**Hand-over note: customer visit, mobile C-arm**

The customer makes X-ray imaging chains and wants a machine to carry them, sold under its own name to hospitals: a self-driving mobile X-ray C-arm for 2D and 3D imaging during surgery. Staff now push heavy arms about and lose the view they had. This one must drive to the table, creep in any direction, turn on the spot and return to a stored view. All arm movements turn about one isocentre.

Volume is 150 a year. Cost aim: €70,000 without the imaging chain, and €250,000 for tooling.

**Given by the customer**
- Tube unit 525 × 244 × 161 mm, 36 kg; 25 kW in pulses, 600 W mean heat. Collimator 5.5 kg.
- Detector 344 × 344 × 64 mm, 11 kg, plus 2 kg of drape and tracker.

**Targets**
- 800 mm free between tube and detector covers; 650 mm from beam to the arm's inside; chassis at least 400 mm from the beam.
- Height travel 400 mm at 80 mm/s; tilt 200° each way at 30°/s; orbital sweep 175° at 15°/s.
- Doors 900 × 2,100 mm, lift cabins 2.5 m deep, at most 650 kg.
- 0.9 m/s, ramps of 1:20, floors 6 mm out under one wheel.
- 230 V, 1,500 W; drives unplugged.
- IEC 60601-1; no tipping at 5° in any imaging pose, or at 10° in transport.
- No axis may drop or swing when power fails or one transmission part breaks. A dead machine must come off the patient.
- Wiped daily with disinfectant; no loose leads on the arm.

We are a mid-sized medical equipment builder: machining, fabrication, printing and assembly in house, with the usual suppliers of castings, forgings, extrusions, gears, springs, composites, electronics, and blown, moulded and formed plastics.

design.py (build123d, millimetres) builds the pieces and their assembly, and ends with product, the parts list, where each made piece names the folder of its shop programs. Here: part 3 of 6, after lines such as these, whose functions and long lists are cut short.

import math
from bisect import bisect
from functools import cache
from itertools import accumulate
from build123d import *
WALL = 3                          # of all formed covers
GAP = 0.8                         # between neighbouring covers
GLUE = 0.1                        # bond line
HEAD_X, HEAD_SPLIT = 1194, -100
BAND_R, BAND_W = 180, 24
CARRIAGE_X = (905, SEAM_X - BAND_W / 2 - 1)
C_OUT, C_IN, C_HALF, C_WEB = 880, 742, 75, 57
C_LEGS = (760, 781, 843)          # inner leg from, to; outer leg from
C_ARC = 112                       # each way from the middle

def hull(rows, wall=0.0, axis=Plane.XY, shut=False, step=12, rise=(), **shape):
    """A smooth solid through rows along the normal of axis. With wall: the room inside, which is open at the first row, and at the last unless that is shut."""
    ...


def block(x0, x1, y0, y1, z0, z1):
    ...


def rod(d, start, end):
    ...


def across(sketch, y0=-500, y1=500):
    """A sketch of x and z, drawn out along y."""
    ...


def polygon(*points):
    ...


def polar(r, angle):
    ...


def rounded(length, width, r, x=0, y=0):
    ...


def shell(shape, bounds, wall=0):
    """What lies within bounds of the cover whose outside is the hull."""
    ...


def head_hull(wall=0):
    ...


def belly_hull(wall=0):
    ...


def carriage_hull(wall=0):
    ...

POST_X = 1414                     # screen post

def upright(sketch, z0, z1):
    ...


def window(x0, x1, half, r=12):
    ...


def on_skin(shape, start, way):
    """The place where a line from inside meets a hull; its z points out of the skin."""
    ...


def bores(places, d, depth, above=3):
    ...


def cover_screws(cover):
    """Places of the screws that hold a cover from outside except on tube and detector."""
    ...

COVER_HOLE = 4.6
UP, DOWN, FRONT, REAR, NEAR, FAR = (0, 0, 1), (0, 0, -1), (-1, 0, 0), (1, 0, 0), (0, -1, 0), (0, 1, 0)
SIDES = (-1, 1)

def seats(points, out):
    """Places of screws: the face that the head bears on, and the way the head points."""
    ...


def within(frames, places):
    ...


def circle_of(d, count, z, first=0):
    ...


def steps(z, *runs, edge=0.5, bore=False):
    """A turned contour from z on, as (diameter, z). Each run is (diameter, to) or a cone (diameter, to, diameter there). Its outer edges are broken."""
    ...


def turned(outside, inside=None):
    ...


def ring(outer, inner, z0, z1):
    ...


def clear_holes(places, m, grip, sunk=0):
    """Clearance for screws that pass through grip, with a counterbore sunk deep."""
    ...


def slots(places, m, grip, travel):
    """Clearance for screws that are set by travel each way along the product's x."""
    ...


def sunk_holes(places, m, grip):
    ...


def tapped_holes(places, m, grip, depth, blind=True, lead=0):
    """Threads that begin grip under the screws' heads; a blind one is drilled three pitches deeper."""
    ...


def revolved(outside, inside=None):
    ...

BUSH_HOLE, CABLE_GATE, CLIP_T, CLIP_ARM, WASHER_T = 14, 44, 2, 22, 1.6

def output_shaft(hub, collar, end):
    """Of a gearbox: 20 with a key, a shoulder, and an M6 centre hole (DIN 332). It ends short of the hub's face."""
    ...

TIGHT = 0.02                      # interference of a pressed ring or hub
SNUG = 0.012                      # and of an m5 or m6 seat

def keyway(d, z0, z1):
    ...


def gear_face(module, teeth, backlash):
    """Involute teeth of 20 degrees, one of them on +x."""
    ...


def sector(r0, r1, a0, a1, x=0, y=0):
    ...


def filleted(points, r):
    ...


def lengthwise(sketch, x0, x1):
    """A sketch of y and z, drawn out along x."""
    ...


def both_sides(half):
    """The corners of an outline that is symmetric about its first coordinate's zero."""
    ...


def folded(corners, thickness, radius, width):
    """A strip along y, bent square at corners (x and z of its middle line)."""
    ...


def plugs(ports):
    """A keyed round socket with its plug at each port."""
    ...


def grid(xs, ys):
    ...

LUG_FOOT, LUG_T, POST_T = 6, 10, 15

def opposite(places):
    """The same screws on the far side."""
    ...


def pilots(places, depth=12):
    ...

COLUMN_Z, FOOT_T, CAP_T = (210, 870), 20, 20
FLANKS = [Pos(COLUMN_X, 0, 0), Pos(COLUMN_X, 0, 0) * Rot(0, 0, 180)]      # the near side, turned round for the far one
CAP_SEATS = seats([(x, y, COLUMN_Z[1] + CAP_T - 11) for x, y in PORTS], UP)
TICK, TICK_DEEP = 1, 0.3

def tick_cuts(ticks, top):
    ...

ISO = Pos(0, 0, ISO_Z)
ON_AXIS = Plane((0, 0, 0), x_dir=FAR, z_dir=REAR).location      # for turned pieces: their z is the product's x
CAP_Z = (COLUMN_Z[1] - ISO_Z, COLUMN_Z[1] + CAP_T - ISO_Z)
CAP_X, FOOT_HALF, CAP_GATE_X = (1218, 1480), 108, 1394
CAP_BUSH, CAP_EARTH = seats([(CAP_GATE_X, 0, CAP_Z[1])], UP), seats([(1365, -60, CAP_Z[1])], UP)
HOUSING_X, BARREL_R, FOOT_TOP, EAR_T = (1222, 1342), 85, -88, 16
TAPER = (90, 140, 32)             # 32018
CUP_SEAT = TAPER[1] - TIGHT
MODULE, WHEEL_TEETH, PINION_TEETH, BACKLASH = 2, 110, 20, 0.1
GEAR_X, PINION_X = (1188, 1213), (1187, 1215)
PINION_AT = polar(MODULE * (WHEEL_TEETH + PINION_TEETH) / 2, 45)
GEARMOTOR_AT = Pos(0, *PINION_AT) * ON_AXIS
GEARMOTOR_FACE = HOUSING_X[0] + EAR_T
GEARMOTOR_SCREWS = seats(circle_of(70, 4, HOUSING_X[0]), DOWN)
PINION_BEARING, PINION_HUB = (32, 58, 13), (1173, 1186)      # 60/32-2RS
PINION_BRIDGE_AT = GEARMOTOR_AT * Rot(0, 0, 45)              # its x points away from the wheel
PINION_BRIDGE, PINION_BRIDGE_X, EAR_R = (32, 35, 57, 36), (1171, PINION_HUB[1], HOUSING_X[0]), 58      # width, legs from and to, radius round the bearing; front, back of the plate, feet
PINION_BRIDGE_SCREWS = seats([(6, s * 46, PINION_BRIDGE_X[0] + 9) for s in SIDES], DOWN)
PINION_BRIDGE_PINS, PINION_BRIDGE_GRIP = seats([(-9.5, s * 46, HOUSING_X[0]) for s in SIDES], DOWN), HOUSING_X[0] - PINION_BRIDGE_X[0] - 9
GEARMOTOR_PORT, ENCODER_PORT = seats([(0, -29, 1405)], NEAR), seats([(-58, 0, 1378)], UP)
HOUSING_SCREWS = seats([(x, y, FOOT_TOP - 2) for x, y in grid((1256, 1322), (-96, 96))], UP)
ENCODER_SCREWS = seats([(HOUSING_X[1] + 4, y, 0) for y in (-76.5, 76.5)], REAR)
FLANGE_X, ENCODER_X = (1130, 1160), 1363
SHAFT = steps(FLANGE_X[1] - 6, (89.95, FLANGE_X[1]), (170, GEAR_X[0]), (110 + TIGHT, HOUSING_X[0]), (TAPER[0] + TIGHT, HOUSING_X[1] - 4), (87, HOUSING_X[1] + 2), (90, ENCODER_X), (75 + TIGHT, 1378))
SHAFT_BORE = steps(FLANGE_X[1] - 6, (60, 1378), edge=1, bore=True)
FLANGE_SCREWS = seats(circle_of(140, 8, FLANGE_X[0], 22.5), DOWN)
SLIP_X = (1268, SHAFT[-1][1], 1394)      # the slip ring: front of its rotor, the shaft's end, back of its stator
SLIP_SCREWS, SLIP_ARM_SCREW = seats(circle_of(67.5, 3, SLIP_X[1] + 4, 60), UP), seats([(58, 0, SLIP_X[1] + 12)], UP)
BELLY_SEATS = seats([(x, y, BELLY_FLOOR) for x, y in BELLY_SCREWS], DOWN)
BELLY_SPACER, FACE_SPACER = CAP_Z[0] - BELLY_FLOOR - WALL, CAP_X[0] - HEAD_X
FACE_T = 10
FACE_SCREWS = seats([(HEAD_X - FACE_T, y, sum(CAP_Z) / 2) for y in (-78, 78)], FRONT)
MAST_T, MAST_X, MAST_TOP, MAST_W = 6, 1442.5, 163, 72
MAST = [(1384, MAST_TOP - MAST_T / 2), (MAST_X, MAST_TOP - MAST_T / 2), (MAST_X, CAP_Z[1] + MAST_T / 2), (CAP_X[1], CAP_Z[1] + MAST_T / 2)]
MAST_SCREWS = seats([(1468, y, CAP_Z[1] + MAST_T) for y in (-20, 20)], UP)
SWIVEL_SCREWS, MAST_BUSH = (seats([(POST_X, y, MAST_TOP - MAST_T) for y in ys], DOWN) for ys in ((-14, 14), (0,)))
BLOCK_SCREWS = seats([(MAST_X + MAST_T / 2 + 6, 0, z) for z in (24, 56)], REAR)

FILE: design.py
def make_column_cap():
    with BuildPart() as part:
        add(upright(window(*CAP_X, FOOT_HALF, 14), *CAP_Z))
        add(bores(CAP_BUSH, CABLE_GATE, CAP_T) + tapped_holes(CAP_EARTH, 5, 0, 10), mode=Mode.SUBTRACT)
        add([ISO.inverse() * FLANKS[0] * h for h in clear_holes(CAP_SEATS, 10, 9, 11)], mode=Mode.SUBTRACT)
        add(tapped_holes(HOUSING_SCREWS, 10, 20, CAP_T, False) + tapped_holes(MAST_SCREWS, 6, MAST_T, CAP_T, False), mode=Mode.SUBTRACT)
        add(tapped_holes(BELLY_SEATS, 5, WALL + BELLY_SPACER, 11) + tapped_holes(FACE_SCREWS, 5, FACE_T + FACE_SPACER, 13), mode=Mode.SUBTRACT)
    return part.part


def housing_casting(stock=0):
    """Barrel, foot and motor ear, drafted from the front face; stock is added where it is machined."""
    x0, x1 = HOUSING_X[0] - stock, HOUSING_X[1] + stock
    start = Plane.YZ.offset(x0)
    grow = stock * math.tan(math.radians(1.2))
    with BuildSketch() as body:
        Circle(BARREL_R + grow)
        add(polygon(*both_sides([(FOOT_HALF + grow, CAP_Z[1] - 5 - grow), (FOOT_HALF + grow, FOOT_TOP + 2 + grow), (46 + grow, FOOT_TOP + 2 + grow), (46 + grow, -50)])))
        fillet([v for v in body.vertices() if 40 < abs(v.X) < 50], 5)
        fillet([v for v in body.vertices() if abs(v.X) > 100 and v.Y > -100], 5)
    with BuildSketch() as ear:
        with Locations([(PINION_AT[0] / 2 + 20, PINION_AT[1] / 2 + 20)]):
            SlotCenterToCenter(math.hypot(*PINION_AT) - 40 * math.sqrt(2), 2 * (EAR_R + grow), rotation=45)
    with BuildPart() as part:
        extrude(start * body.sketch, x1 - x0, dir=REAR, taper=1.2)
        extrude(start * ear.sketch, EAR_T + 2 * stock, dir=REAR, taper=1.2)
        add(ON_AXIS * turned([(122 - 2 * grow, x0), (122 + 2 * grow + 5, x1)]), mode=Mode.SUBTRACT)
        if not stock:
            split(bisect_by=Plane.XY.offset(CAP_Z[1]))
    return part.part


def screw_seats():
    return [across(rounded(106, 24, 8.5, 1289, FOOT_TOP + 10), *ys) for ys in ((-115, -86), (86, 115))]


def make_head_housing():
    with BuildPart() as part:
        add(housing_casting())
        add([rod(CUP_SEAT, (x, 0, 0), (x + way * TAPER[2], 0, 0)) for x, way in zip(HOUSING_X, (1, -1))], mode=Mode.SUBTRACT)
        add(GEARMOTOR_AT * rod(50, (0, 0, HOUSING_X[0]), (0, 0, GEARMOTOR_FACE)), mode=Mode.SUBTRACT)
        add(clear_holes(within([GEARMOTOR_AT], GEARMOTOR_SCREWS), 6, EAR_T) + clear_holes(HOUSING_SCREWS, 10, 20) + screw_seats() + tapped_holes(ENCODER_SCREWS, 4, 4, 10), mode=Mode.SUBTRACT)
        add([PINION_BRIDGE_AT * h for h in tapped_holes(PINION_BRIDGE_SCREWS, 8, PINION_BRIDGE_GRIP, EAR_T, False) + bores(PINION_BRIDGE_PINS, 6, EAR_T, 0)], mode=Mode.SUBTRACT)
    return part.part


def pinion_bridge_outline(more=0):
    width, _, half, r = PINION_BRIDGE
    with BuildSketch() as outline:
        RectangleRounded(width + 2 * more, 2 * (half + more), 3 + more)
        Circle(r + more)
        fillet([v for v in outline.vertices() if abs(math.hypot(v.X, v.Y) - r - more) < 0.01 and abs(v.Y) > 1], 9 - more)
    return outline.sketch


def make_pinion_bridge():
    (width, legs, _, r), (x0, x1, x2) = PINION_BRIDGE, PINION_BRIDGE_X
    with BuildPart() as part:
        add(upright(pinion_bridge_outline(), x0, x2))
        add([block(-r - 1, r + 1, -legs, legs, x1, x2), rod(PINION_BEARING[1], (0, 0, x0), (0, 0, x1))], mode=Mode.SUBTRACT)
        add(clear_holes(PINION_BRIDGE_SCREWS, 8, PINION_BRIDGE_GRIP, 9) + bores(PINION_BRIDGE_PINS, 6, 0, 14), mode=Mode.SUBTRACT)
    return part.part


TAPERS_AT = [ON_AXIS * Pos(0, 0, HOUSING_X[0]), ON_AXIS * Pos(0, 0, HOUSING_X[1]) * Rot(180, 0, 0)]


def make_taper_cone():
    return revolved([(108, 0), (108, 2), (128, 2), (117, 30), (104, 30), (104, TAPER[2])], steps(0, (TAPER[0], TAPER[2]), edge=1, bore=True))


def make_taper_cup():
    return revolved(steps(2, (TAPER[1], TAPER[2]), edge=1), [(128.06, 2), (117.06, 30), (117.06, TAPER[2])])


def make_angulation_shaft():
    with BuildPart() as part:
        add(turned(SHAFT, SHAFT_BORE))
        add(clear_holes(FLANGE_SCREWS, 10, GEAR_X[0] - FLANGE_X[0]) + tapped_holes(SLIP_SCREWS, 3, 4, 8), mode=Mode.SUBTRACT)
    return part.part


GEAR_BLANK, GEAR_BORE = steps(GEAR_X[0], (MODULE * (WHEEL_TEETH + 2), GEAR_X[1]), edge=0.05), steps(GEAR_X[0], (110, GEAR_X[1]), edge=0.8, bore=True)
PINION_ENDS = (PINION_HUB[0], PINION_X[1])
PINION_SEAT = [(PINION_BEARING[0] - 1, PINION_HUB[0]), (PINION_BEARING[0] + SNUG, PINION_HUB[0] + 0.5), (PINION_BEARING[0] + SNUG, PINION_HUB[1]), (34.5, PINION_HUB[1]), (34.5, PINION_X[0])]
PINION_BLANK, PINION_BORE = PINION_SEAT + [(MODULE * (PINION_TEETH + 2), x) for x in PINION_X], steps(PINION_HUB[0], (20, PINION_X[1]), bore=True)
PINION_TURN = 45 + 180 / PINION_TEETH + (45 % (360 / WHEEL_TEETH)) * WHEEL_TEETH / PINION_TEETH      # its teeth fall into the wheel's gaps


def make_angulation_wheel():
    with BuildPart() as part:
        add(upright(gear_face(MODULE, WHEEL_TEETH, BACKLASH), *GEAR_X))
        add([turned(GEAR_BORE), *tapped_holes(FLANGE_SCREWS, 10, GEAR_X[0] - FLANGE_X[0], GEAR_X[1] - GEAR_X[0], False)], mode=Mode.SUBTRACT)
    return part.part


def make_pinion():
    with BuildPart() as part:
        add(upright(gear_face(MODULE, PINION_TEETH, BACKLASH), *PINION_X))
        add(turned(PINION_SEAT))
        add([turned(PINION_BORE), keyway(20, *PINION_ENDS)], mode=Mode.SUBTRACT)
    return part.part


def make_angulation_motor():
    face = GEARMOTOR_FACE
    with BuildPart() as part:
        add(turned(steps(face - 6, (49.95, face), (80, face + 88), (58, face + 190), (52, face + 212))))
        add(upright(rounded(60, 60, 4), face + 88, face + 98))
        add(plugs(GEARMOTOR_PORT))
        add([rod(20.1, (0, 0, face - 6), (0, 0, face + 40)), *tapped_holes(GEARMOTOR_SCREWS, 6, EAR_T, 12, False)], mode=Mode.SUBTRACT)
    return part.part


def make_angulation_motor_shaft():
    return output_shaft(PINION_ENDS, GEARMOTOR_FACE - 6.1, GEARMOTOR_FACE + 39.9)


def make_locknut():
    with BuildPart() as part:
        add(turned([(107, 0), (120, 4), (120, 20)], [(90, 0), (90, 20)]))
        with PolarLocations(60, 4):
            Box(8, 10, 50, mode=Mode.SUBTRACT)
    return part.part


def make_encoder_head():
    x = HOUSING_X[1]
    with BuildPart() as part:
        add(turned([(163, x), (163, x + 4), (134, x + 4), (134, 1378)], [(129, x), (129, ENCODER_X + 1), (97, ENCODER_X + 1), (97, 1378)]))
        add(plugs(ENCODER_PORT))
        add([ON_AXIS.inverse() * h for h in clear_holes(ENCODER_SCREWS, 4, 4)] + tapped_holes(SLIP_ARM_SCREW, 4, 12, 10, False), mode=Mode.SUBTRACT)
    return part.part


def make_encoder_ring():
    return revolved([(96, ENCODER_X), (96, 1377)], steps(ENCODER_X, (75, 1377), bore=True))


def make_slip_ring_rotor():
    """It lies in the hollow shaft; no cable twists."""
    x0, x1, _ = SLIP_X
    with BuildPart() as part:
        add(turned(steps(x0, (59.8, x1), (75, x1 + 4))))
        add([turned([(48.06, x0 + 8), (48.06, x1 - 8), (40.06, x1 - 8), (40.06, x1 + 4)]), *clear_holes(SLIP_SCREWS, 3, 4)], mode=Mode.SUBTRACT)
    return part.part


def make_slip_ring_stator():
    """Its arm is screwed to the encoder's head."""
    x0, x1, x2 = SLIP_X
    with BuildPart() as part:
        add(turned([(48, x0 + 8.03), (48, x1 - 8.03), (40, x1 - 8.03), (40, x1 + 4.5), (56, x1 + 4.5), (56, x2)]))
        add([block(20, 64, -6, 6, x1 + 8, x1 + 12), block(52, 64, -6, 6, x1, x1 + 8)])
        add(clear_holes(SLIP_ARM_SCREW, 4, 12), mode=Mode.SUBTRACT)
    return part.part


def make_spacer(length):
    return revolved([(10, 0), (10, length)], [(5.3, 0), (5.3, length)])


def make_head_face():
    """Closes the head behind the scale ring."""
    plane = Plane.YZ.offset(HEAD_X)
    halves = [shape & block(HEAD_X, HEAD_X + 5, -300, 300, *z) for shape, z in ((head_hull(), (HEAD_SPLIT, 300)), (belly_hull(), (-300, HEAD_SPLIT)))]
    with BuildPart() as part:
        for half in halves:
            extrude(half.faces().filter_by(plane).sort_by(Axis.X)[0], FACE_T, dir=FRONT)
        add([rod(232, (1100, 0, 0), (1200, 0, 0)), PINION_BRIDGE_AT * upright(pinion_bridge_outline(1), 1100, 1200), *clear_holes(FACE_SCREWS, 5, FACE_T)], mode=Mode.SUBTRACT)
    return part.part


def make_screen_mast():
    with BuildPart() as part:
        add(folded(MAST, MAST_T, MAST_T, MAST_W))
        add([*bores(MAST_BUSH, BUSH_HOLE, MAST_T), *clear_holes(MAST_SCREWS, 6, MAST_T), *clear_holes(SWIVEL_SCREWS, 5, MAST_T), *tapped_holes(BLOCK_SCREWS, 5, 6, MAST_T, False)], mode=Mode.SUBTRACT)
    return part.part


def make_head_cover_block():
    x = MAST_X + MAST_T / 2
    with BuildPart() as part:
        add(block(x, x + 6, -33, 33, 14, 66))
        add([block(x, 1500, y - 8, y + 8, 28, 50) for y in (-24, 24)])
        add(head_hull(WALL + GLUE), mode=Mode.INTERSECT)
        add(clear_holes(BLOCK_SCREWS, 5, 6) + pilots(cover_screws("head")), mode=Mode.SUBTRACT)
    return part.part


# ---------------------------------------------------------------- screen and hand control
SCREEN_TILT = 15
SCREEN_AT = Pos(1457, -62, 362) * Rot(90 - SCREEN_TILT, 0, 0)
SCREEN_DEEP = 26
SCREEN_ROWS = [(12, -158, 158, 114, 18, 18), (0, -157, 157, 113, 17, 17), (-14, -155.5, 155.5, 111.5, 17, 17), (-23, -150, 150, 106, 16, 16), (-SCREEN_DEEP, -138, 138, 94, 14, 14)]
VESA = seats([(x, y, -SCREEN_DEEP - 5) for x, y in grid((-37.5, 37.5), (-37.5, 37.5))], DOWN)      # VESA 75
HOLSTER_SCREWS = seats([(118, y, -SCREEN_DEEP - 4) for y in (-25, -70)], DOWN)
SWIVEL, SWIVEL_Z = 90, (MAST_TOP, 183, 213)
NECK_SCREW = seats([(POST_X, 26, 200)], FAR)
NECK_ROWS = [(181.5, 1390, 1456, 32, 99, 99), (215, 1393, 1459, 31, 99, 99), (255, 1404, 1465, 29, 99, 99), (325, 1428, 1477, 25, 99, 99), (372, 1436, 1478, 22, 99, 99), (388, 1445, 1469, 12, 99, 99)]
CONTROL_AT = SCREEN_AT * Pos(191, 0, -2) * Rot(0, 0, 4)
CONTROL, CONTROL_DEEP = [(-25, -111), (25, -111), (22, 111), (-22, 111)], 22
KEY_ROWS, BUTTON_AT, RED_AT = (-92, -74, -56, -38, -20), (0, 70), (0, 98)
KEYPAD_TAIL, BUTTON_LEAD_Z = -6, -8                   # the keypad's terminals behind their slot, and the depth of the buttons' leads


@cache
def screen_hull(wall=0):
    return hull(SCREEN_ROWS, wall, shut=True, step=3)


def make_screen_shell():
    with BuildPart() as part:
        add(shell(screen_hull, block(-200, 200, -200, 200, -50, 0)))
        add([rod(16, (0, 0, -30), (0, 0, -20)), *bores(VESA + HOLSTER_SCREWS, 4.5, 10)], mode=Mode.SUBTRACT)
    return part.part


def make_touch_panel():
    with BuildPart() as part:
        add(upright(rounded(304, 216, 16), -4, 0))
        add(upright(rounded(268, 180, 16), WALL - SCREEN_DEEP, -4))
        add(tapped_holes(VESA, 4, 5 + WALL, 10, False) + tapped_holes(HOLSTER_SCREWS, 4, 4 + WALL, 10, False), mode=Mode.SUBTRACT)
    return part.part


def make_swivel_base():
    z0, z1, z2 = SWIVEL_Z
    with BuildPart() as part:
        add(turned([(40, z0), (40, z1), (22, z1), (22, z1 + 8), (25, z1 + 8), (25, z1 + 11)], [(13, z0), (13, z1 + 11)]))
        add(upright(sector(13.5, 16.5, -10, 10), z1, z1 + 4))
        add([Pos(-POST_X, 0, 0) * h for h in tapped_holes(SWIVEL_SCREWS, 5, MAST_T, 10, False)], mode=Mode.SUBTRACT)
    return part.part


def make_swivel_top():
    z0, z1, z2 = SWIVEL_Z
    with BuildPart() as part:
        add(turned(steps(z1, (36, z2)), [(22.06, z1), (22.06, z1 + 8), (25.06, z1 + 8), (25.06, z1 + 11.1), (13, z1 + 11.1), (13, z2)]))
        add(upright(sector(13.3, 16.7, -SWIVEL - 10, SWIVEL + 10), z1, z1 + 4.2), mode=Mode.SUBTRACT)
        add([Pos(-POST_X, 0, 0) * h for h in tapped_holes(NECK_SCREW, 5, 7, 11, False)], mode=Mode.SUBTRACT)
    return part.part


def make_screen_neck():
    back = -SCREEN_DEEP
    with BuildPart() as part:
        add(hull(NECK_ROWS, shut=True, step=12))
        add(SCREEN_AT * upright(rounded(96, 96, 10), back - 5, back))
        add(SCREEN_AT * upright(rounded(30, 50, 10, 0, -12), back - 34, back))
        add(hull(NECK_ROWS, 3.5, shut=True, step=12) & block(1300, 1500, -60, 60, SWIVEL_Z[2] + 4, 400), mode=Mode.SUBTRACT)
        add([rod(36.2, (POST_X, 0, 170), (POST_X, 0, SWIVEL_Z[2])), rod(42, (POST_X, 0, 170), (POST_X, 0, SWIVEL_Z[1] + 1)), rod(22, (POST_X + 2, 0, 200), (POST_X + 2, 0, 222))], mode=Mode.SUBTRACT)
        add([SCREEN_AT * h for h in [rod(16, (0, 0, back), (0, 0, back - 38)), *clear_holes(VESA, 4, 5)]] + clear_holes(NECK_SCREW, 5, 9, 10), mode=Mode.SUBTRACT)
    return part.part


def control_outline(more=0):
    return filleted([(x + more * math.copysign(1, x), y + more * math.copysign(1, y)) for x, y in CONTROL], 9 + more)


def make_hand_control():
    """The cord is potted in its spout."""
    with BuildPart() as part:
        add(upright(control_outline(), 2 - CONTROL_DEEP, 0))
        fillet(part.faces().sort_by(Axis.Z)[-1].edges(), 3)
        add(upright(control_outline(-2.2), -CONTROL_DEEP, -2.4), mode=Mode.SUBTRACT)
        add(rod(11, (0, -109.5, -11), (0, -126, -11)))
        add([rod(5, (0, -100, -11), (0, -130, -11)), rod(16.2, (*BUTTON_AT, -5), (*BUTTON_AT, 1)), rod(10.2, (*RED_AT, -5), (*RED_AT, 1)), block(-8, 8, KEYPAD_TAIL - 3, KEYPAD_TAIL + 3, -5, 1)], mode=Mode.SUBTRACT)
    return part.part


def make_hand_control_back():
    with BuildPart() as part:
        add(upright(control_outline(), -CONTROL_DEEP, 2 - CONTROL_DEEP))
    return part.part


def make_keypad():
    with BuildPart() as part:
        add(upright(rounded(37, 154, 5, 0, -26), 0, 0.6))
        with Locations([(x, y, 0.6) for x in (-11.5, 0, 11.5) for y in KEY_ROWS]):
            Cylinder(4.2, 1.2)
        with Locations([(0, y, 0.6) for y in (6, 34)]):
            Cylinder(11, 1.2)
    return part.part


def make_button(d):
    return revolved([(d, -12), (d, 0), (d + 3, 0), (d + 3, 2), (d - 2, 4)])

def make_holster():
    with BuildPart() as part:
        add(CONTROL_AT * (upright(rounded(57, 229, 12.5), -CONTROL_DEEP - 3, 4.5) & block(-40, 40, -120, 0, -40, 10)))
        add(SCREEN_AT * upright(rounded(66, 70, 6, 141, -47), -SCREEN_DEEP - 4, -SCREEN_DEEP))
        add([CONTROL_AT * s for s in (upright(rounded(50.8, 222.1, 8.5), -CONTROL_DEEP - 0.05, 1.5), block(-20, 20, -106, 5, -5, 10), block(-6.5, 6.5, -130, -100, -18, 10))], mode=Mode.SUBTRACT)
        add([SCREEN_AT * h for h in (block(132, 160, -90, 0, -SCREEN_DEEP - 0.5, 1 - SCREEN_DEEP), *clear_holes(HOLSTER_SCREWS, 4, 4))], mode=Mode.SUBTRACT)
    return part.part


# ---------------------------------------------------------------- carriage and orbit but for caps and scale
FLIPS = [Location(), Rot(180, 0, 0)]                  # the near side, turned over for the far one
CHEEK_Y, CHEEK_END, FLANGE_HALF = (80, 100), FLANGE_X[1] - 3, 125
CHEEK_SCREWS = seats([(sum(FLANGE_X) / 2, -CHEEK_Y[1], z) for z in (-108, -76, 76, 108)], NEAR)
CHEEK_PINS = seats([(sum(FLANGE_X) / 2, -CHEEK_Y[1], z) for z in (-50, 50)], NEAR)
RING_X, RING_WEB, RING_RIM, BAND_T = (FLANGE_X[1], FLANGE_X[1] + 20), 6, 169, 1.5      # the pinion's bridge runs inside the rim
RING_SCREWS = seats([(RING_X[0] + RING_WEB, y, z) for y, z in grid((-22, 22), (-106, 106))], REAR)
FLANGE_EARTH = seats([(FLANGE_X[0], 0, -88)], FRONT)
TIE, TIES = (50, 30), [Pos(953, 0, s * 119) for s in SIDES]
TIE_SCREWS = seats([(x, -CHEEK_Y[1], 0) for x in (-13, 13)], NEAR)
BRIDGE_SCREWS = seats([(sum(FLANGE_X) / 2 - 2, y, FLANGE_HALF + LUG_FOOT) for y in (-42, 42)], UP)
WIRE, WIRE_LEDGE, WIRE_LIP = 8, 2, 2      # square and on its corner, in a V that is milled after the C is bent: a roller bears on a line
WIRE_STAKE = 2.5                  # the ledge is rolled so far over the wire, which can still creep along its seat
WIRE_SEAT = WIRE / math.sqrt(2)
WIRE_Y, WIRE_R = C_WEB + WIRE_SEAT, (C_LEGS[1] + WIRE_LEDGE + WIRE_SEAT, C_LEGS[2] - WIRE_LEDGE - WIRE_SEAT)
TRACK_ROLLER = (15, 35, 19)       # NATV15: 23 kN static, against 7 kN in the worst pose
STATION, STAGGER, BLOCK_HALF, BLOCK_U, BLOCK_Y = 7.5, 1.55, 48, (780, 846, 905), (59.5, 77.5, 119)
BLOCK_SHIM = 1
STATIONS = within(FLIPS, [Rot(0, a, 0) for a in (-STATION, STATION)])
BLOCK_SEATS = seats([(u, 10 - BLOCK_Y[2], v) for u, v in ((866, 0), (891, -24), (891, 24))], NEAR)
BLOCK_PINS = seats([(866, -BLOCK_Y[2], v) for v in (-30, 30)], NEAR)      # reamed with the cheek once the rollers are set
# Each track roller leans 45 degrees onto its wire: z along its pin, x away from the wire.
TRACK_ROLLERS = [Rot(0, k * STAGGER, 0) * Plane((r, -WIRE_Y, 0), x_dir=(-k, -1, 0), z_dir=(k, -1, 0)).location * Pos((WIRE + TRACK_ROLLER[1]) / 2, 0, 0) for r, k in zip(WIRE_R, (-1, 1))]
TRACK_PIN, TRACK_SLOT = (-18, 18), (TRACK_ROLLER[2] + 0.2, 43, 19)
GROOVE_R, BELT_T, BELT_W, BELT_GROOVE, CABLE_GROOVE = 872, 3, 32, 19, (28, 64)      # AT5 belt
PULLEY_X, PULLEY_D, IDLER_D, IDLER_W, IDLER_Z = 935, 75.2, 50, 34, 64                # 50 is the least for the back of this belt
PULLEY_TEETH, PULLEY_Y, BELT_PITCH, BELT_CORDS = 48, (-21, 21), 5, 1.8      # the cords lie so far behind the teeth's tips
IDLER_X = math.sqrt((GROOVE_R + 2 * BELT_T + IDLER_D / 2) ** 2 - IDLER_Z ** 2)
CABLE_Y, GUIDE_AT, REEL_X = -sum(CABLE_GROOVE) / 2, (900, -112), 1024
IDLER_BEARING = (17, 35, 10)      # 6003-2RS
ALONG_Y = lambda x, y, z: Plane((x, y, z), x_dir=REAR, z_dir=FAR).location
IDLERS = [ALONG_Y(IDLER_X, 0, IDLER_Z), ALONG_Y(IDLER_X, 0, -IDLER_Z), ALONG_Y(GUIDE_AT[0], CABLE_Y, GUIDE_AT[1])]
IDLER, IDLER_SEAT = steps(-IDLER_W / 2, (IDLER_D, IDLER_W / 2)), IDLER_BEARING[1] - TIGHT / 2
IDLER_BORE = steps(-IDLER_W / 2, (IDLER_SEAT, IDLER_BEARING[2] - IDLER_W / 2), (31, IDLER_W / 2 - IDLER_BEARING[2]), (IDLER_SEAT, IDLER_W / 2), bore=True)
HYPOID_SCREWS = seats([(PULLEY_X + x, CHEEK_Y[1], z) for x, z in grid((-22, 30), (-32, 32))], FAR)
# The draw screw in the tension lug sets the belt's pull, and keeps the gearbox from slipping in its slots.
TENSION_LUG = (985, 1010, 52, CHEEK_Y[0], -47, -14)
TENSION_SCREWS, DRAW_SCREW = seats([(998, CHEEK_Y[1], z) for z in (-22, -39)], FAR), seats([(TENSION_LUG[1], 61, -30)], REAR)
DRAW_GRIP = TENSION_LUG[1] - PULLEY_X - 45
# Two spring brakes grip the C's side walls, whatever becomes of belt and gearbox: 2 x 1.2 kN x 0.35 x 0.81 m is 680 N m, against the 280 of the C's weight.
PAD_U, PAD_HALF, PAD_GAP, ORBIT_BRAKE, ORBIT_BRAKE_HALF = (800, 822), 36, 0.3, (784, 832, 872), 50
ORBIT_BRAKE_SCREWS, ORBIT_BRAKE_PORT = seats([(858, -CHEEK_Y[1] - 9, z) for z in (-34, 34)], NEAR), seats([(ORBIT_BRAKE[2], -CHEEK_Y[1] - 9, 0)], REAR)
# A head reads a code tape on the C itself. Where it differs from the motor's encoder, the drive lets those brakes close.
TAPE, TAPE_ARC, READER_AT, READER_Y = (10, 1.4), 106, Rot(0, -7.1, 0), 38
READER_SCREWS, READER_PORT = seats([(908, READER_Y, v) for v in (-15, 15)], NEAR), seats([(903, READER_Y, 0)], NEAR)
# Guard and felt close the C's channel at the outer end of each roller block, and wipe the races.
GUARD_U, FELT_T, FINGER_GUARD_T = 810.3, 3, 5
FINGER_GUARDS = [at * Pos(GUARD_U, 0, 0) * Rot(0, 180 * (k % 2), 0) * Pos(0, 0, BLOCK_HALF) for k, at in enumerate(STATIONS)]
GUARD_SCREWS = seats([(u, -96, FELT_T + FINGER_GUARD_T) for u in (-18, 18)], UP)
HYPOID_PORT = seats([(1040, 50, -12)], DOWN)
REEL_PORTS = seats([(19, y, 36) for y in (-8, 8)], REAR) + within([Rot(0, 0, a) for a in (-75, 75)], seats([(19, 0, 36)], REAR)) + seats([(0, 0, 46)], UP)      # tube, detector, two hoses, safety lines
REEL_SCREWS = seats([(REEL_X, -CHEEK_Y[1], z) for z in (-26, 26)], NEAR)
CAP_WALL, CAP_FLOOR = 2.2, 3
CAP_SCREW = seats([(850, -CHEEK_Y[1] - CAP_FLOOR, 0)], NEAR)
DRUM_SCREWS = seats(circle_of(83, 3, -21.9, 60), DOWN)
DRUM, DRUM_BORE, DRUM_CORE = steps(-19, (184, 19), edge=1), steps(-19, (70, 19), bore=True), (96, 16)      # two dead turns of the flat cable stay on the core
CAP_R = (776, 786, 886)           # wiper from, cap from, clear of the C
CAP_REAR, CAP_STEEP = CARRIAGE_X[0] - GAP, C_HALF + 3      # the cap's top and bottom walls stand steep as far out as this
CAP_LEAN = 4.2                    # their edges lean by so much, 3 degrees
WINDOW = (27, 16, 2)


def make_carriage_flange():
    with BuildPart() as part:
        add(block(*FLANGE_X, -CHEEK_Y[0], CHEEK_Y[0], -FLANGE_HALF, FLANGE_HALF))
        add([ON_AXIS * h for h in [turned([(60, FLANGE_X[0]), (60, FLANGE_X[1] - 7), (90, FLANGE_X[1] - 7), (90, FLANGE_X[1])]), *clear_holes(FLANGE_SCREWS, 10, 30)]], mode=Mode.SUBTRACT)
        add(tapped_holes(within(FLIPS, CHEEK_SCREWS), 10, 20, 18) + bores(within(FLIPS, CHEEK_PINS), 8, 34, -20), mode=Mode.SUBTRACT)
        add(tapped_holes(RING_SCREWS, 6, RING_WEB, 16) + tapped_holes(within(FLIPS, BRIDGE_SCREWS), 6, LUG_FOOT, 12) + tapped_holes(FLANGE_EARTH, 5, 0, 10), mode=Mode.SUBTRACT)
    return part.part


def cheek_outline():
    upper = [(CHEEK_END, FLANGE_HALF), (1090, FLANGE_HALF), (960, 158), (838, 158), (848, 62), (834, 40)]
    with BuildSketch() as outline:
        add(filleted([*upper, *((x, -z) for x, z in upper[::-1])], 6))
        for s in SIDES:
            add([filleted([(x, s * z) for x, z in corners][::s], 9) for corners in ([(982, 52), (1080, 52), (982, 122)], [(1112, 52), (1112, 104), (1040, 104)])], mode=Mode.SUBTRACT)
    return outline.sketch


def motor_slots():
    """The orbit motor slides in them to tension its belt."""
    return slots(within(FLIPS[1:], HYPOID_SCREWS), 6, 20, 3)


def make_carriage_cheek():
    """Steel plate: the rollers wedge the cheeks apart with up to 87 MPa, a fifth of what breaks them. Both have the holes of either side."""
    axles, studs = (seats([(x, -CHEEK_Y[0], s * z) for s in SIDES], FAR) for x, z in ((IDLER_X, IDLER_Z), GUIDE_AT))
    with BuildPart() as part:
        add(across(cheek_outline(), -CHEEK_Y[1], -CHEEK_Y[0]))
        add(clear_holes(CHEEK_SCREWS + within(TIES, TIE_SCREWS), 10, 20) + bores(CHEEK_PINS, 8, 20) + motor_slots() + clear_holes(REEL_SCREWS, 5, 20), mode=Mode.SUBTRACT)
        add(tapped_holes(within(STATIONS[:2], BLOCK_SEATS), 10, 9, 20, False) + tapped_holes(studs, 8, 0, 20, False) + tapped_holes(CAP_SCREW, 6, CAP_FLOOR, 20, False), mode=Mode.SUBTRACT)
        add(bores(axles, IDLER_BEARING[0], 20) + bores(within(STATIONS[:2], BLOCK_PINS), 8, 40), mode=Mode.SUBTRACT)
        add(tapped_holes(ORBIT_BRAKE_SCREWS, 8, 9, 20, False) + clear_holes(within(FLIPS[1:], TENSION_SCREWS), 6, 20), mode=Mode.SUBTRACT)
        add(tapped_holes(within([FLIPS[1] * READER_AT], READER_SCREWS), 4, CHEEK_Y[0] - READER_Y, 10), mode=Mode.SUBTRACT)
    return part.part


def roller_slot(at):
    width, length, floor = TRACK_SLOT
    return at * lengthwise(rounded(length, width, 5.2), -40, floor)


def pin_spot(at):
    """The pin's hole is drilled from this spot face."""
    return at * rod(TRACK_ROLLER[0] + 2, (0, 0, -40), (0, 0, TRACK_PIN[0] + 2))


def block_outline():
    (u0, u1, u2), (y0, y1, y2) = BLOCK_U, BLOCK_Y
    return polygon((800, -y0), (824, -y0), (838, -y0 - 14), (838, -y1), (u1, -y1), (u1, -CHEEK_Y[1] - BLOCK_SHIM), (u2, -CHEEK_Y[1] - BLOCK_SHIM), (u2, -y2), (u0, -y2), (u0, -y1), (786, -y1), (786, -y0 - 14))


def make_roller_block():
    with BuildPart() as part:
        add(upright(block_outline(), -BLOCK_HALF, BLOCK_HALF))
        add([cut(at) for at in TRACK_ROLLERS for cut in (roller_slot, pin_spot)], mode=Mode.SUBTRACT)
        add([at * rod(TRACK_ROLLER[0] - TIGHT, (0, 0, -40), (0, 0, TRACK_PIN[1] + 1)) for at in TRACK_ROLLERS] + clear_holes(BLOCK_SEATS, 10, 9, 10) + bores(BLOCK_PINS, 8, 18), mode=Mode.SUBTRACT)
        add(tapped_holes(within([STATIONS[k].inverse() * FINGER_GUARDS[k] for k in (0, 1)], GUARD_SCREWS), 4, FELT_T + FINGER_GUARD_T, 9), mode=Mode.SUBTRACT)
    return part.part


def guard_outline(gap, race):
    """It follows the channel at gap, and the wires' races at race."""
    crest, leg = (WIRE_R[1] - WIRE_R[0]) / 2, (C_LEGS[2] - C_LEGS[1]) / 2 - gap
    side, top = crest - WIRE_SEAT - 1, WIRE_Y + WIRE_SEAT + race * math.sqrt(2)
    return polygon(*both_sides([(side, -C_WEB - gap), (side, crest - side - top), (crest, -top), (leg, -top), (leg, -C_HALF - 1), (25, -C_HALF - 1), (25, -103)]))


def make_finger_guard():
    with BuildPart() as part:
        add(upright(guard_outline(1, 1), FELT_T, FELT_T + FINGER_GUARD_T))
        add(sunk_holes(GUARD_SCREWS, 4, FINGER_GUARD_T), mode=Mode.SUBTRACT)
    return part.part


def make_race_wiper():
    with BuildPart() as part:
        add(upright(guard_outline(0.5, -0.3), 0, FELT_T))
        add(clear_holes(GUARD_SCREWS, 4, FELT_T + FINGER_GUARD_T), mode=Mode.SUBTRACT)
    return part.part


def make_orbit_brake():
    """The cheek cap's boss passes through its flange."""
    (u0, u1, u2), half = ORBIT_BRAKE, ORBIT_BRAKE_HALF
    with BuildPart() as part:
        add(upright(polygon((u0, -C_HALF - 3), (u0, -BLOCK_Y[2]), (u2, -BLOCK_Y[2]), (u2, -CHEEK_Y[1]), (u1, -CHEEK_Y[1]), (u1, -C_HALF - 3)), -half, half))
        add([block(*PAD_U, -C_WEB - PAD_GAP, -C_HALF - 3, -PAD_HALF, PAD_HALF), *plugs(ORBIT_BRAKE_PORT)])
        add(clear_holes(ORBIT_BRAKE_SCREWS, 8, 9, 10) + bores(CAP_SCREW, 20, CAP_FLOOR, 20), mode=Mode.SUBTRACT)
    return part.part


def make_orbit_reader():
    with BuildPart() as part:
        add(block(C_OUT + 7, 920, READER_Y, CHEEK_Y[0], -22, 22))
        add([block(GROOVE_R + TAPE[1] + 2, C_OUT + 7, READER_Y, -2 * CABLE_Y - READER_Y, -12, 12), *plugs(READER_PORT)])
        add(clear_holes(READER_SCREWS, 4, CHEEK_Y[0] - READER_Y), mode=Mode.SUBTRACT)
    return part.part


def make_tension_lug():
    with BuildPart() as part:
        add(block(*TENSION_LUG))
        add(tapped_holes(TENSION_SCREWS, 6, 20, 11) + clear_holes(DRAW_SCREW, 6, TENSION_LUG[1] - TENSION_LUG[0]), mode=Mode.SUBTRACT)
    return part.part


def make_block_shim():
    """Picked by thickness, it sets the rollers' preload on the wires."""
    _, u1, u2 = BLOCK_U
    with BuildPart() as part:
        add(across(rounded(u2 - u1 - 4, 2 * BLOCK_HALF, 3, (u1 + u2) / 2 + 2), -CHEEK_Y[1] - BLOCK_SHIM, -CHEEK_Y[1]))
        add(clear_holes(BLOCK_SEATS, 10, 10) + bores(BLOCK_PINS, 9, 20), mode=Mode.SUBTRACT)
    return part.part


def make_cheek_tie():
    """Keeps the rollers from wedging the cheeks apart."""
    with BuildPart() as part:
        Box(TIE[0], 2 * CHEEK_Y[0], TIE[1])
        add(tapped_holes(within(FLIPS, TIE_SCREWS), 10, 20, 23), mode=Mode.SUBTRACT)
    return part.part


def make_track_ring():
    bore, outside, width = TRACK_ROLLER
    return revolved(steps(0.6 - width / 2, (outside, width / 2 - 0.6)), [(22.06, 0.6 - width / 2), (22.06, width / 2 - 0.6)])


def make_track_sleeve():
    bore, _, width = TRACK_ROLLER
    a, b = width / 2, width / 2 - 0.55
    return revolved([(27, -a), (27, -b), (22, -b), (22, b), (27, b), (27, a)], [(bore, -a), (bore, a)])


STUD_D, STUD_BORE, STUD_SEAT, STUD_END = 22, 8.4, IDLER_BEARING[0] - 0.01, IDLER_BEARING[0] - 0.15
IDLER_STUD = steps(2 - CHEEK_Y[1], (IDLER_BEARING[0] + TIGHT, -CHEEK_Y[0]), (STUD_D, -IDLER_W / 2), (STUD_SEAT, IDLER_W / 2 - 2), (STUD_SEAT, IDLER_W / 2, STUD_END), (STUD_END, CHEEK_Y[1] - 2))
IDLER_SLEEVE, IDLER_SLEEVE_BORE = ([(d, IDLER_W / 2), (d, CHEEK_Y[0] - 0.2)] for d in (STUD_D, IDLER_BEARING[0]))
IDLER_GAP = IDLER_W / 2 - IDLER_BEARING[2]      # half the room between a roller's bearings
GUIDE_STUD = steps(-CHEEK_Y[0] - CABLE_Y, (STUD_D, -IDLER_W / 2), (STUD_SEAT, IDLER_W / 2), edge=0.3)


def make_idler_stud():
    """It is pressed into the near cheek, and its other end lies in the far one."""
    return revolved(IDLER_STUD)


def make_idler_sleeve():
    return revolved(IDLER_SLEEVE, IDLER_SLEEVE_BORE)


def make_idler_spacer():
    return revolved(*([(d, -IDLER_GAP), (d, IDLER_GAP)] for d in (STUD_D, IDLER_BEARING[0] + 0.2)))


def make_guide_stud():
    return revolved(GUIDE_STUD, [(STUD_BORE, GUIDE_STUD[0][1]), (STUD_BORE, GUIDE_STUD[-1][1])])


def make_pressure_roller():
    return revolved(IDLER, IDLER_BORE)


def make_orbit_motor():
    """Hypoid gear with its servo; with the brakes open, a hand on the C turns it backward."""
    with BuildPart() as part:
        add(across(rounded(90, 92, 12, PULLEY_X, 0), 23, CHEEK_Y[0]))
        add(Pos(0, 50, 16) * ON_AXIS * turned(steps(PULLEY_X + 40, (56, 1060), (53, 1063), (56, 1095), (50, 1114))))
        add(plugs(HYPOID_PORT))
        add([rod(20.1, (PULLEY_X, 20, 0), (PULLEY_X, 70, 0)), *tapped_holes(HYPOID_SCREWS, 6, 20, 12, False), *tapped_holes(DRAW_SCREW, 6, DRAW_GRIP, 14, False)], mode=Mode.SUBTRACT)
    return part.part


def make_orbit_motor_shaft():
    return output_shaft(PULLEY_Y, 22.9, 69.9)


def belt_path():
    """Middle line of the belt, as x, z and heading: from the C's back round the upper pressure roller to the far side of the pulley."""
    idler, pulley = (IDLER_D + BELT_T) / 2, (PULLEY_D + BELT_T) / 2
    leave = math.degrees(math.atan2(IDLER_Z, IDLER_X - PULLEY_X) - math.acos((idler + pulley) / math.hypot(IDLER_Z, IDLER_X - PULLEY_X)))
    lands = 180 + math.degrees(math.atan2(IDLER_Z, IDLER_X))
    arc = lambda x, z, r, a0, a1, turn: [(x + polar(r, a)[0], z + polar(r, a)[1], a + turn) for k in range(4) for a in [a0 + (a1 - a0) * k / 3]]
    return arc(IDLER_X, IDLER_Z, idler, lands, 180 + leave, 90) + arc(PULLEY_X, 0, pulley, leave, 0, -90)


REEL_AT = ALONG_Y(REEL_X, CABLE_Y, 0)


def make_reel_spindle():
    base = -CHEEK_Y[0] - CABLE_Y
    with BuildPart() as part:
        add(turned([(66, base), (66, base + 12), (30, base + 12), (30, 22), (40, 22), (40, 46)]))
        add(plugs(REEL_PORTS))
        add([REEL_AT.inverse() * h for h in tapped_holes(REEL_SCREWS, 5, 20, 12, False)], mode=Mode.SUBTRACT)
    return part.part


def make_reel_hub():
    with BuildPart() as part:
        add(turned(steps(-21.9, (94, -19), (69.8, 21.9)), [(30.06, -21.9), (30.06, 21.9)]))
        add(upright(rounded(17, 13.6, 4, DRUM_CORE[0] / 2 - 8.5), -19, 17))      # socket and strain relief of the flat cable
        add(bores(DRUM_SCREWS, COVER_HOLE, 2.9), mode=Mode.SUBTRACT)
    return part.part


def drum_window():
    """The reel's socket reaches through it to the winding."""
    return upright(rounded(22, 14, 4.1, 41), -20, 20)


def make_cable_drum():
    with BuildPart() as part:
        add(turned(DRUM, DRUM_BORE))
        add([ring(DRUM[1][0] + 10, DRUM_CORE[0], -DRUM_CORE[1], DRUM_CORE[1]), drum_window(), *pilots(DRUM_SCREWS)], mode=Mode.SUBTRACT)
    return part.part


def ring_recess():
    return rod(2 * RING_RIM, (RING_X[0] + RING_WEB, 0, 0), (RING_X[1], 0, 0))


def make_scale_ring():
    with BuildPart() as part:
        with BuildSketch() as outline:
            Circle(BAND_R - BAND_T - GLUE)
            Circle(88, mode=Mode.SUBTRACT)
            for a in (-52, 4, 128, 184):
                gap = sector(106, 160, a, a + 48)
                add(gap.fillet_2d(10, gap.vertices()), mode=Mode.SUBTRACT)
        add(lengthwise(outline.sketch, *RING_X))
        add([ring_recess(), *sunk_holes(RING_SCREWS, 6, RING_WEB)], mode=Mode.SUBTRACT)
    return part.part


BAND_GAP, BAND_TICKS = 0.1, [(a, 7 if a % 30 == 0 else 3.5) for a in range(-165, 180, 15)]      # degrees, half length


def make_angulation_scale():
    """Its seam lies underneath."""
    with BuildPart() as part:
        add(lengthwise(sector(BAND_R - BAND_T, BAND_R, BAND_GAP - 90, 270 - BAND_GAP), -BAND_W / 2, BAND_W / 2))
        add([Rot(a, 0, 0) * block(-w, w, -TICK / 2, TICK / 2, BAND_R - TICK_DEEP, BAND_R + 1) for a, w in BAND_TICKS], mode=Mode.SUBTRACT)
    return part.part


def make_cover_bridge():
    z = FLANGE_HALF
    with BuildPart() as part:
        add(block(FLANGE_X[0], CARRIAGE_X[1] - 2, -52, 52, z, z + LUG_FOOT))
        for y in (-22, 22):
            add(across(polygon((FLANGE_X[0], z), (1151, z), (1151, 200), (1050, 200), (1050, 166), (FLANGE_X[0], 156)), y - 6.5, y + 6.5))
        add(carriage_hull(WALL + GLUE), mode=Mode.INTERSECT)
        add(clear_holes(BRIDGE_SCREWS, 6, LUG_FOOT) + pilots(cover_screws("saddle") + opposite(cover_screws("saddle"))), mode=Mode.SUBTRACT)
    return part.part


@cache
def window_place():
    """The floor of the recess for the sensor window."""
    skin = Plane(on_skin(carriage_hull(-1.5), (CAP_SCREW[0].position.X, 0, 0), NEAR))
    return Plane(skin.origin, x_dir=Vector(UP).cross(skin.z_dir), z_dir=skin.z_dir).location * Pos(0, 0, -WINDOW[2])


def cap_pin():
    """The recess for the sensor window, and under it the well of the screw."""
    floor = window_place() * rounded(WINDOW[0] + 0.6, WINDOW[1] + 0.6, WINDOW[1] / 2)
    return extrude(floor, 6, dir=NEAR, mode=Mode.PRIVATE).fuse(CAP_SCREW[0] * turned([(8.1, -CAP_FLOOR), (8.3, 0), (10.8, 0), (12, 45)]))


def sensor_lead():
    """Where the distance sensor's lead leaves the well."""
    return Plane(window_place().position + (5, 4.5, 0), z_dir=REAR).location


def make_cheek_cap():
    with BuildPart() as part:
        add(cheek_cap_moulding())
        add(bores([sensor_lead()], 3, 0.5, 6), mode=Mode.SUBTRACT)
    return part.part


def cap_reliefs():
    """What is taken off the cap's steep walls, for the C and at the rear."""
    x = CAP_REAR - 0.6
    return [ALONG_Y(0, 0, 0) * turned([(2 * CAP_R[2], -CAP_STEEP), (2 * (CAP_R[2] + CAP_LEAN), 0)]),
            upright(polygon((x - CAP_LEAN, 0), (x, -CAP_STEEP), (1000, -CAP_STEEP), (1000, 0)), -300, 300)]


@cache
def cheek_cap_moulding():
    """A half shell with a raised facet."""
    facet = filleted([(760, -146), (856, -146), (878, -60), (878, 60), (856, 146), (760, 146)], 40)
    bounds = upright(polygon((752, -GAP / 2), (CAP_REAR - 0.6, -GAP / 2), (CAP_REAR - 0.6, -CAP_STEEP), (CAP_REAR, -145), (752, -145)), -300, 300)
    with BuildPart() as part:
        add((carriage_hull() & bounds).solid().cut(carriage_hull(CAP_WALL)))
        add((carriage_hull(-1.5) & across(facet, -200, -100)).solid().cut(carriage_hull(1)))
        add((carriage_hull(1) & across(rounded(33, 22, 10, 850, 0), -200, -100)).solid().cut(carriage_hull(2.9)))
        add(carriage_hull(1) & CAP_SCREW[0] * turned([(15, -CAP_FLOOR), (16.4, 45)]))
        add([ALONG_Y(0, 0, 0) * turned([(2 * CAP_R[1], -132), (2 * CAP_R[1] + 2, 10)]), *cap_reliefs(), cap_pin()], mode=Mode.SUBTRACT)
    return part.part


def make_cheek_wiper():
    with BuildPart() as part:
        add(carriage_hull() & across(sector(CAP_R[0], CAP_R[1] - 0.05, -14, 14), -200, -C_HALF - 3))
        add(carriage_hull(2.2) & across(sector(CAP_R[0] + 2.2, CAP_R[1] + 1, -15, 15), -200, 0), mode=Mode.SUBTRACT)
    return part.part


def make_sensor_window():
    with BuildPart() as part:
        with BuildSketch():
            SlotOverall(*WINDOW[:2])
        extrude(amount=WINDOW[2])
    return part.part


# ---------------------------------------------------------------- the C
C_ENDS = [Rot(0, -C_ARC, 0), Rot(0, C_ARC, 0) * Rot(180, 0, 0)]      # detector end, tube end; z leaves the C
C_CAVITY, END_T = (752, 866, 51), 8
END_SCREWS = seats([(r, s * y, END_T) for r, y in ((770, 62), (856, 63)) for s in SIDES], UP)
BUFFERS, BUFFER = [Pos(812, s * 66, 0) for s in SIDES], (16, 10)      # at the ends of the orbit a finger still has 26 mm between buffer and guard
END_CAP_SCREWS = seats([(r, 0, END_T + CAP_FLOOR) for r in (794, 845)], UP)
# Each end of the belt lies with eight teeth in a comb, which hooks over the C's end; the clamp keeps it in mesh, and its screws stand beside the belt.
CLAMP, CLAMP_BACK, COMB_TEETH, COMB_HOOK, COMB_W = (44, 60, 4), 1.5, 8, 6, 36      # CLAMP_BACK: degrees from the C's end
BELT_TOOTH = (2.5, 1.2, 25)       # AT5: width at the tip, height, flank
COMB_TOP, COMB_HALF = C_OUT - GROOVE_R - BELT_T, COMB_TEETH * BELT_PITCH / 2
CLAMPS = within(C_ENDS, [Rot(0, CLAMP_BACK, 0) * Plane((GROOVE_R, 0, 0), x_dir=UP, z_dir=REAR).location])      # x runs toward the end
CLAMP_SCREWS = seats([(x, s * (BELT_GROOVE + CABLE_GROOVE[0]) / 2, C_OUT - GROOVE_R + CLAMP[2]) for x, s in grid((-12, 12), SIDES)], UP)
JUNCTION = (768, 878, 27, 65, END_T + 28)      # r from, to, y from, to, top
JUNCTION_PORTS = seats([(r, 39, END_T) for r in (824, 845, 803, 782)], DOWN)      # tube, detector, the tube's proximity sensors, twin hose
JUNCTION_SCREWS = seats([(r, y, JUNCTION[4]) for r, y in ((792, 58), (864, 33))], UP)
HOSE_D = 6
SCALE_R, SCALE_PARTS = (857, C_OUT), 3
SCALE_ARC = 2 * 111 / SCALE_PARTS
SCALES = within(FLIPS, [Rot(0, (k - 1) * SCALE_ARC, 0) * Plane((0, -C_HALF, 0), x_dir=REAR, z_dir=NEAR).location for k in range(SCALE_PARTS)])
ORBIT_TICKS = [(polar(SCALE_R[0] + (4 if a % 10 == 0 else 12), a), polar(SCALE_R[1] - 3, a)) for a in range(-36, 37, 2)]
inner_face = lambda x: math.sqrt(C_IN ** 2 - x ** 2)
TRAY_Z, TRAY_T = -684, 8
TUBE_BOLTS = seats([(x, y, -inner_face(x) + 31) for x, y in grid((-100, 100), (-18, 18))], UP)
DETECTOR_BOLTS = seats([(x, y, inner_face(x) - 31) for x, y in grid((-160, -98), (-18, 18))], DOWN)
C_GATES = [(-72, 32), (107.5, 24)]      # cable holes in the inner face: angle, diameter
STRIP_R, STRIP_ARC, STRIP_T = (762, 778), 12, 2
STRIPS = [Rot(0, -101, 0) * flip * Plane((0, -C_HALF, 0), x_dir=REAR, z_dir=NEAR).location for flip in FLIPS]      # on the inner leg's flanks, over the detector
STRIP_SCREWS = seats([(*polar(sum(STRIP_R) / 2, a), STRIP_T) for a in (-5, 0, 5)], UP)


def c_section(ledge=None, stock=0):
    """Radius along x. Each wire lies in a V between leg and side wall, and the ledge is rolled over it. ledge: its corners before that; stock: what the extrusion has more on flanks and channel."""
    (r0, r1, r2), (g0, g1) = C_LEGS, CABLE_GROOVE
    ledge = ledge or [(WIRE_Y + WIRE_STAKE, WIRE_SEAT + WIRE_LEDGE), (WIRE_Y + WIRE_STAKE, WIRE_SEAT - WIRE_STAKE)]
    seat = [*ledge, (WIRE_Y, WIRE_SEAT), (C_WEB, 0), (C_WEB + WIRE_LIP, -WIRE_LIP), (C_WEB + WIRE_LIP, -WIRE_LIP - 1), (C_WEB, -2 * WIRE_LIP - 1)]
    if stock:
        seat = [(C_HALF + stock, 3.5), (WIRE_Y + stock, 3.5), (C_WEB + WIRE_LIP + stock, 0), (C_WEB + WIRE_LIP + stock, -4), (C_WEB + stock, -6)]
    vee = lambda r, s: [(y, r + s * u) for y, u in seat]
    channel = [*vee(WIRE_R[1], 1), *vee(WIRE_R[0], -1)[::-1]]
    half = [(BELT_GROOVE, GROOVE_R), (BELT_GROOVE, C_OUT), (g0, C_OUT), (g0, GROOVE_R), (g1, GROOVE_R), (g1, C_OUT), (C_HALF + stock, C_OUT),
            *(channel if stock else [(C_HALF, r2), *channel, (C_HALF, r1)]), (C_HALF + stock, r0 + stock * (r0 - 747) / (C_HALF - 60)), (60, 747), (38, C_IN)]
    inner, outer, wide = C_CAVITY
    with BuildSketch() as section:
        add(polygon(*((r, y) for y, r in both_sides(half))))
        add(window(inner, outer, wide, 6), mode=Mode.SUBTRACT)
    return section.sketch


def hoop(section, half):
    return Solid.revolve(Rot(0, half, 0) * section.face(), 2 * half, Axis((0, 0, 0), NEAR))


def c_gates():
    return [Rot(0, -a, 0) * Plane((C_IN, 0, 0), z_dir=FRONT).location for a, _ in C_GATES]


def make_c_profile(ledge=None):
    with BuildPart() as part:
        add(hoop(c_section(ledge), C_ARC))
        add(tapped_holes(within(C_ENDS, END_SCREWS), 6, END_T, 14) + tapped_holes(within(CLAMPS, CLAMP_SCREWS), 5, CLAMP[2], 15, False, 1), mode=Mode.SUBTRACT)
        add(tapped_holes(within(STRIPS, STRIP_SCREWS), 3, STRIP_T, 8), mode=Mode.SUBTRACT)
        add(tapped_holes(TUBE_BOLTS + DETECTOR_BOLTS, 8, 31, 13, False, 3) + [at * rod(d, (0, 0, 1), (0, 0, -12)) for at, (_, d) in zip(c_gates(), C_GATES)], mode=Mode.SUBTRACT)
    return part.part


WIRE_ARC = C_ARC - 0.1            # it has room to creep between the end plates


def wire(r):
    with BuildPart() as part:
        add(hoop(Pos(r, 0) * Rot(0, 0, 45) * Face.make_rect(WIRE, WIRE), WIRE_ARC))
    return part.part


def make_inner_wire():
    return wire(WIRE_R[0])


def make_outer_wire():
    return wire(WIRE_R[1])


def make_code_tape():
    with BuildPart() as part:
        add(across(sector(GROOVE_R, GROOVE_R + TAPE[1], -TAPE_ARC, TAPE_ARC), -CABLE_Y - TAPE[0] / 2, -CABLE_Y + TAPE[0] / 2))
    return part.part


def comb_teeth(play=0):
    """As x and z of a clamp: what fills the gaps between the belt's teeth."""
    tip, high, flank = BELT_TOOTH
    foot, top = (BELT_PITCH - tip) / 2 - play, (BELT_PITCH - tip) / 2 - play - high * math.tan(math.radians(flank))
    return [(BELT_PITCH * (k + 0.5) - COMB_HALF + x, COMB_TOP + z) for k in range(COMB_TEETH) for x, z in both_sides([(-foot, 0), (-top, high)])]


def make_orbit_belt():
    lifts = C_ARC - CLAMP_BACK - math.degrees(math.atan2(COMB_HALF, GROOVE_R + COMB_TOP) + math.acos(GROOVE_R / math.hypot(COMB_HALF, GROOVE_R + COMB_TOP)))
    end = [(-COMB_HALF, COMB_TOP), *comb_teeth(), (CLAMP[0] / 2, COMB_TOP), (CLAMP[0] / 2, COMB_TOP + BELT_T), (-COMB_HALF, COMB_TOP + BELT_T)]
    end = [polar(GROOVE_R, lifts), *(tuple((CLAMPS[0] * Pos(x, 0, z)).position)[::2] for x, z in end), polar(GROOVE_R + BELT_T, lifts)]
    with BuildPart() as part:
        for outline in (sector(GROOVE_R, GROOVE_R + BELT_T, -lifts, lifts), polygon(*end), polygon(*((x, -z) for x, z in end[::-1]))):
            add(across(outline, -BELT_W / 2, BELT_W / 2))
    return part.part


def comb_outline():
    end = CLAMP[0] / 2 + 1 + COMB_HOOK
    with BuildSketch() as outline:
        add(polygon((-COMB_HALF, -COMB_HOOK), (end, -COMB_HOOK), (end, COMB_TOP), *comb_teeth(0.05)[::-1], (-COMB_HALF, COMB_TOP)))
        add(sector(GROOVE_R - 20, GROOVE_R, 90 - CLAMP_BACK, 95, 0, -GROOVE_R), mode=Mode.SUBTRACT)
    return outline.sketch


def make_belt_comb():
    with BuildPart() as part:
        add(across(comb_outline(), -COMB_W / 2, COMB_W / 2))
    return part.part


def make_belt_clamp():
    with BuildPart() as part:
        add(upright(rounded(*CLAMP[:2], 2), COMB_TOP + BELT_T, COMB_TOP + BELT_T + CLAMP[2]))
        add(sunk_holes(CLAMP_SCREWS, 5, CLAMP[2]), mode=Mode.SUBTRACT)
    return part.part


def make_orbit_scale():
    with BuildPart() as part:
        add(upright(sector(*SCALE_R, 0.01 - SCALE_ARC / 2, SCALE_ARC / 2 - 0.01), 0, 1))
        add(tick_cuts(ORBIT_TICKS, 1), mode=Mode.SUBTRACT)
    return part.part


def make_detector_strip():
    with BuildPart() as part:
        add(upright(sector(*STRIP_R, -STRIP_ARC / 2, STRIP_ARC / 2), 0, STRIP_T))
        add(sunk_holes(STRIP_SCREWS, 3, STRIP_T), mode=Mode.SUBTRACT)
    return part.part


def make_end_plate():
    """Notched for the comb's hook and the flat cable."""
    with BuildPart() as part:
        with BuildSketch():
            add(filleted([(r, y) for y, r in both_sides([(72, 877), (72, 762), (50, 748)])], 5))
            add([rounded(30, COMB_W + 1, 1, GROOVE_R - COMB_HOOK + 14), rounded(30, CABLE_GROOVE[1] - CABLE_GROOVE[0], 1, GROOVE_R + 14, -CABLE_Y)], mode=Mode.SUBTRACT)
        extrude(amount=END_T)
        add(sunk_holes(END_SCREWS, 6, END_T) + tapped_holes(END_CAP_SCREWS, 5, CAP_FLOOR, END_T, False) + [at * rod(6, (0, 0, 0), (0, 0, END_T)) for at in BUFFERS], mode=Mode.SUBTRACT)
        add(bores(JUNCTION_PORTS, 17, 0, END_T) + tapped_holes(JUNCTION_SCREWS, 4, JUNCTION[4] - END_T, END_T, False), mode=Mode.SUBTRACT)
    return part.part


def make_junction_box():
    """Its gland clamps the flat cable against the reel's pull; the round cables and the hoses plug in from the C's cavity."""
    r0, r1, y0, y1, top = JUNCTION
    with BuildPart() as part:
        add(upright(rounded(r1 - r0, y1 - y0, 4, (r0 + r1) / 2, (y0 + y1) / 2), END_T, top))
        add(plugs(JUNCTION_PORTS))
        add(clear_holes(JUNCTION_SCREWS, 4, top - END_T), mode=Mode.SUBTRACT)
    return part.part


def make_buffer():
    return revolved([(BUFFER[0] - 4, -BUFFER[1]), (BUFFER[0], 3 - BUFFER[1]), (BUFFER[0], 0), (6, 0), (6, 7)])


DETECTOR_END = [(C_IN, 0.3), (C_OUT + 3, 0.3), (C_OUT + 2, 46), (C_IN + 1.2, 52)]      # radius, and length beyond the C's end
TUBE_END = [(C_IN + 1, 0.3), (C_OUT + 3, 0.3), (C_OUT + 1, 64), (797, 118), (773, 98), (C_IN + 3, 27)]
END_WELL = (9.4, 12.6)            # across a screw's well, at its floor and 120 above


def end_lump(outline, wall=0):
    """The outside of an end cap, or with wall the room in it."""
    low = [(a[0] + (a[0] - b[0]) * (a[1] + 10) / (b[1] - a[1]), -10) for a, b in ((outline[0], outline[-1]), outline[1:3])]
    half = C_HALF + 2 - wall
    with BuildSketch() as side:
        add(polygon(*low, *outline[2:]))
        if wall:
            offset(amount=-wall, kind=Kind.INTERSECTION)
        fillet([v for v in side.vertices() if v.Y > 0], 16 - wall)
    with BuildPart() as part:
        add(across(side.sketch) & lengthwise(polygon(*both_sides([(half + 0.5, -20), (half - 3.5, 140)])), 700, 900))
        fillet([e for e in part.edges() if abs(e.center().Y) > 60 and max(v.Z for v in e.vertices()) > 0], 6 - wall)
        split(bisect_by=Plane.XY.offset(outline[0][1]))
    return part.part


def end_form(outline, wall=0):
    """The same with the screws' wells, which blend into the roof: by half a wall inside, and by one wall more outside."""
    with BuildPart() as part:
        add(end_lump(outline, wall))
        add([at * turned([(END_WELL[0] + 2 * wall, -CAP_FLOOR * wall / CAP_WALL), (END_WELL[1] + 2 * wall, 120)]) for at in END_CAP_SCREWS], mode=Mode.SUBTRACT)
        fillet([e for e in part.edges(Select.NEW) if e.bounding_box().min.Z > 30], 1.5 * CAP_WALL - wall)
    return part.part


def end_cap(outline):
    with BuildPart() as part:
        add(end_form(outline))
        add([end_form(outline, CAP_WALL), *clear_holes(END_CAP_SCREWS, 5, CAP_FLOOR)], mode=Mode.SUBTRACT)
    return part.part


def make_detector_end_cap():
    return end_cap(DETECTOR_END)


def make_tube_end_cap():
    return end_cap(TUBE_END)


# ---------------------------------------------------------------- tube unit and detector inside
TRAY_SCREWS = seats([(x, y, TRAY_Z + TRAY_T) for x, y in grid((-55, 55), (-20, 20))], UP)
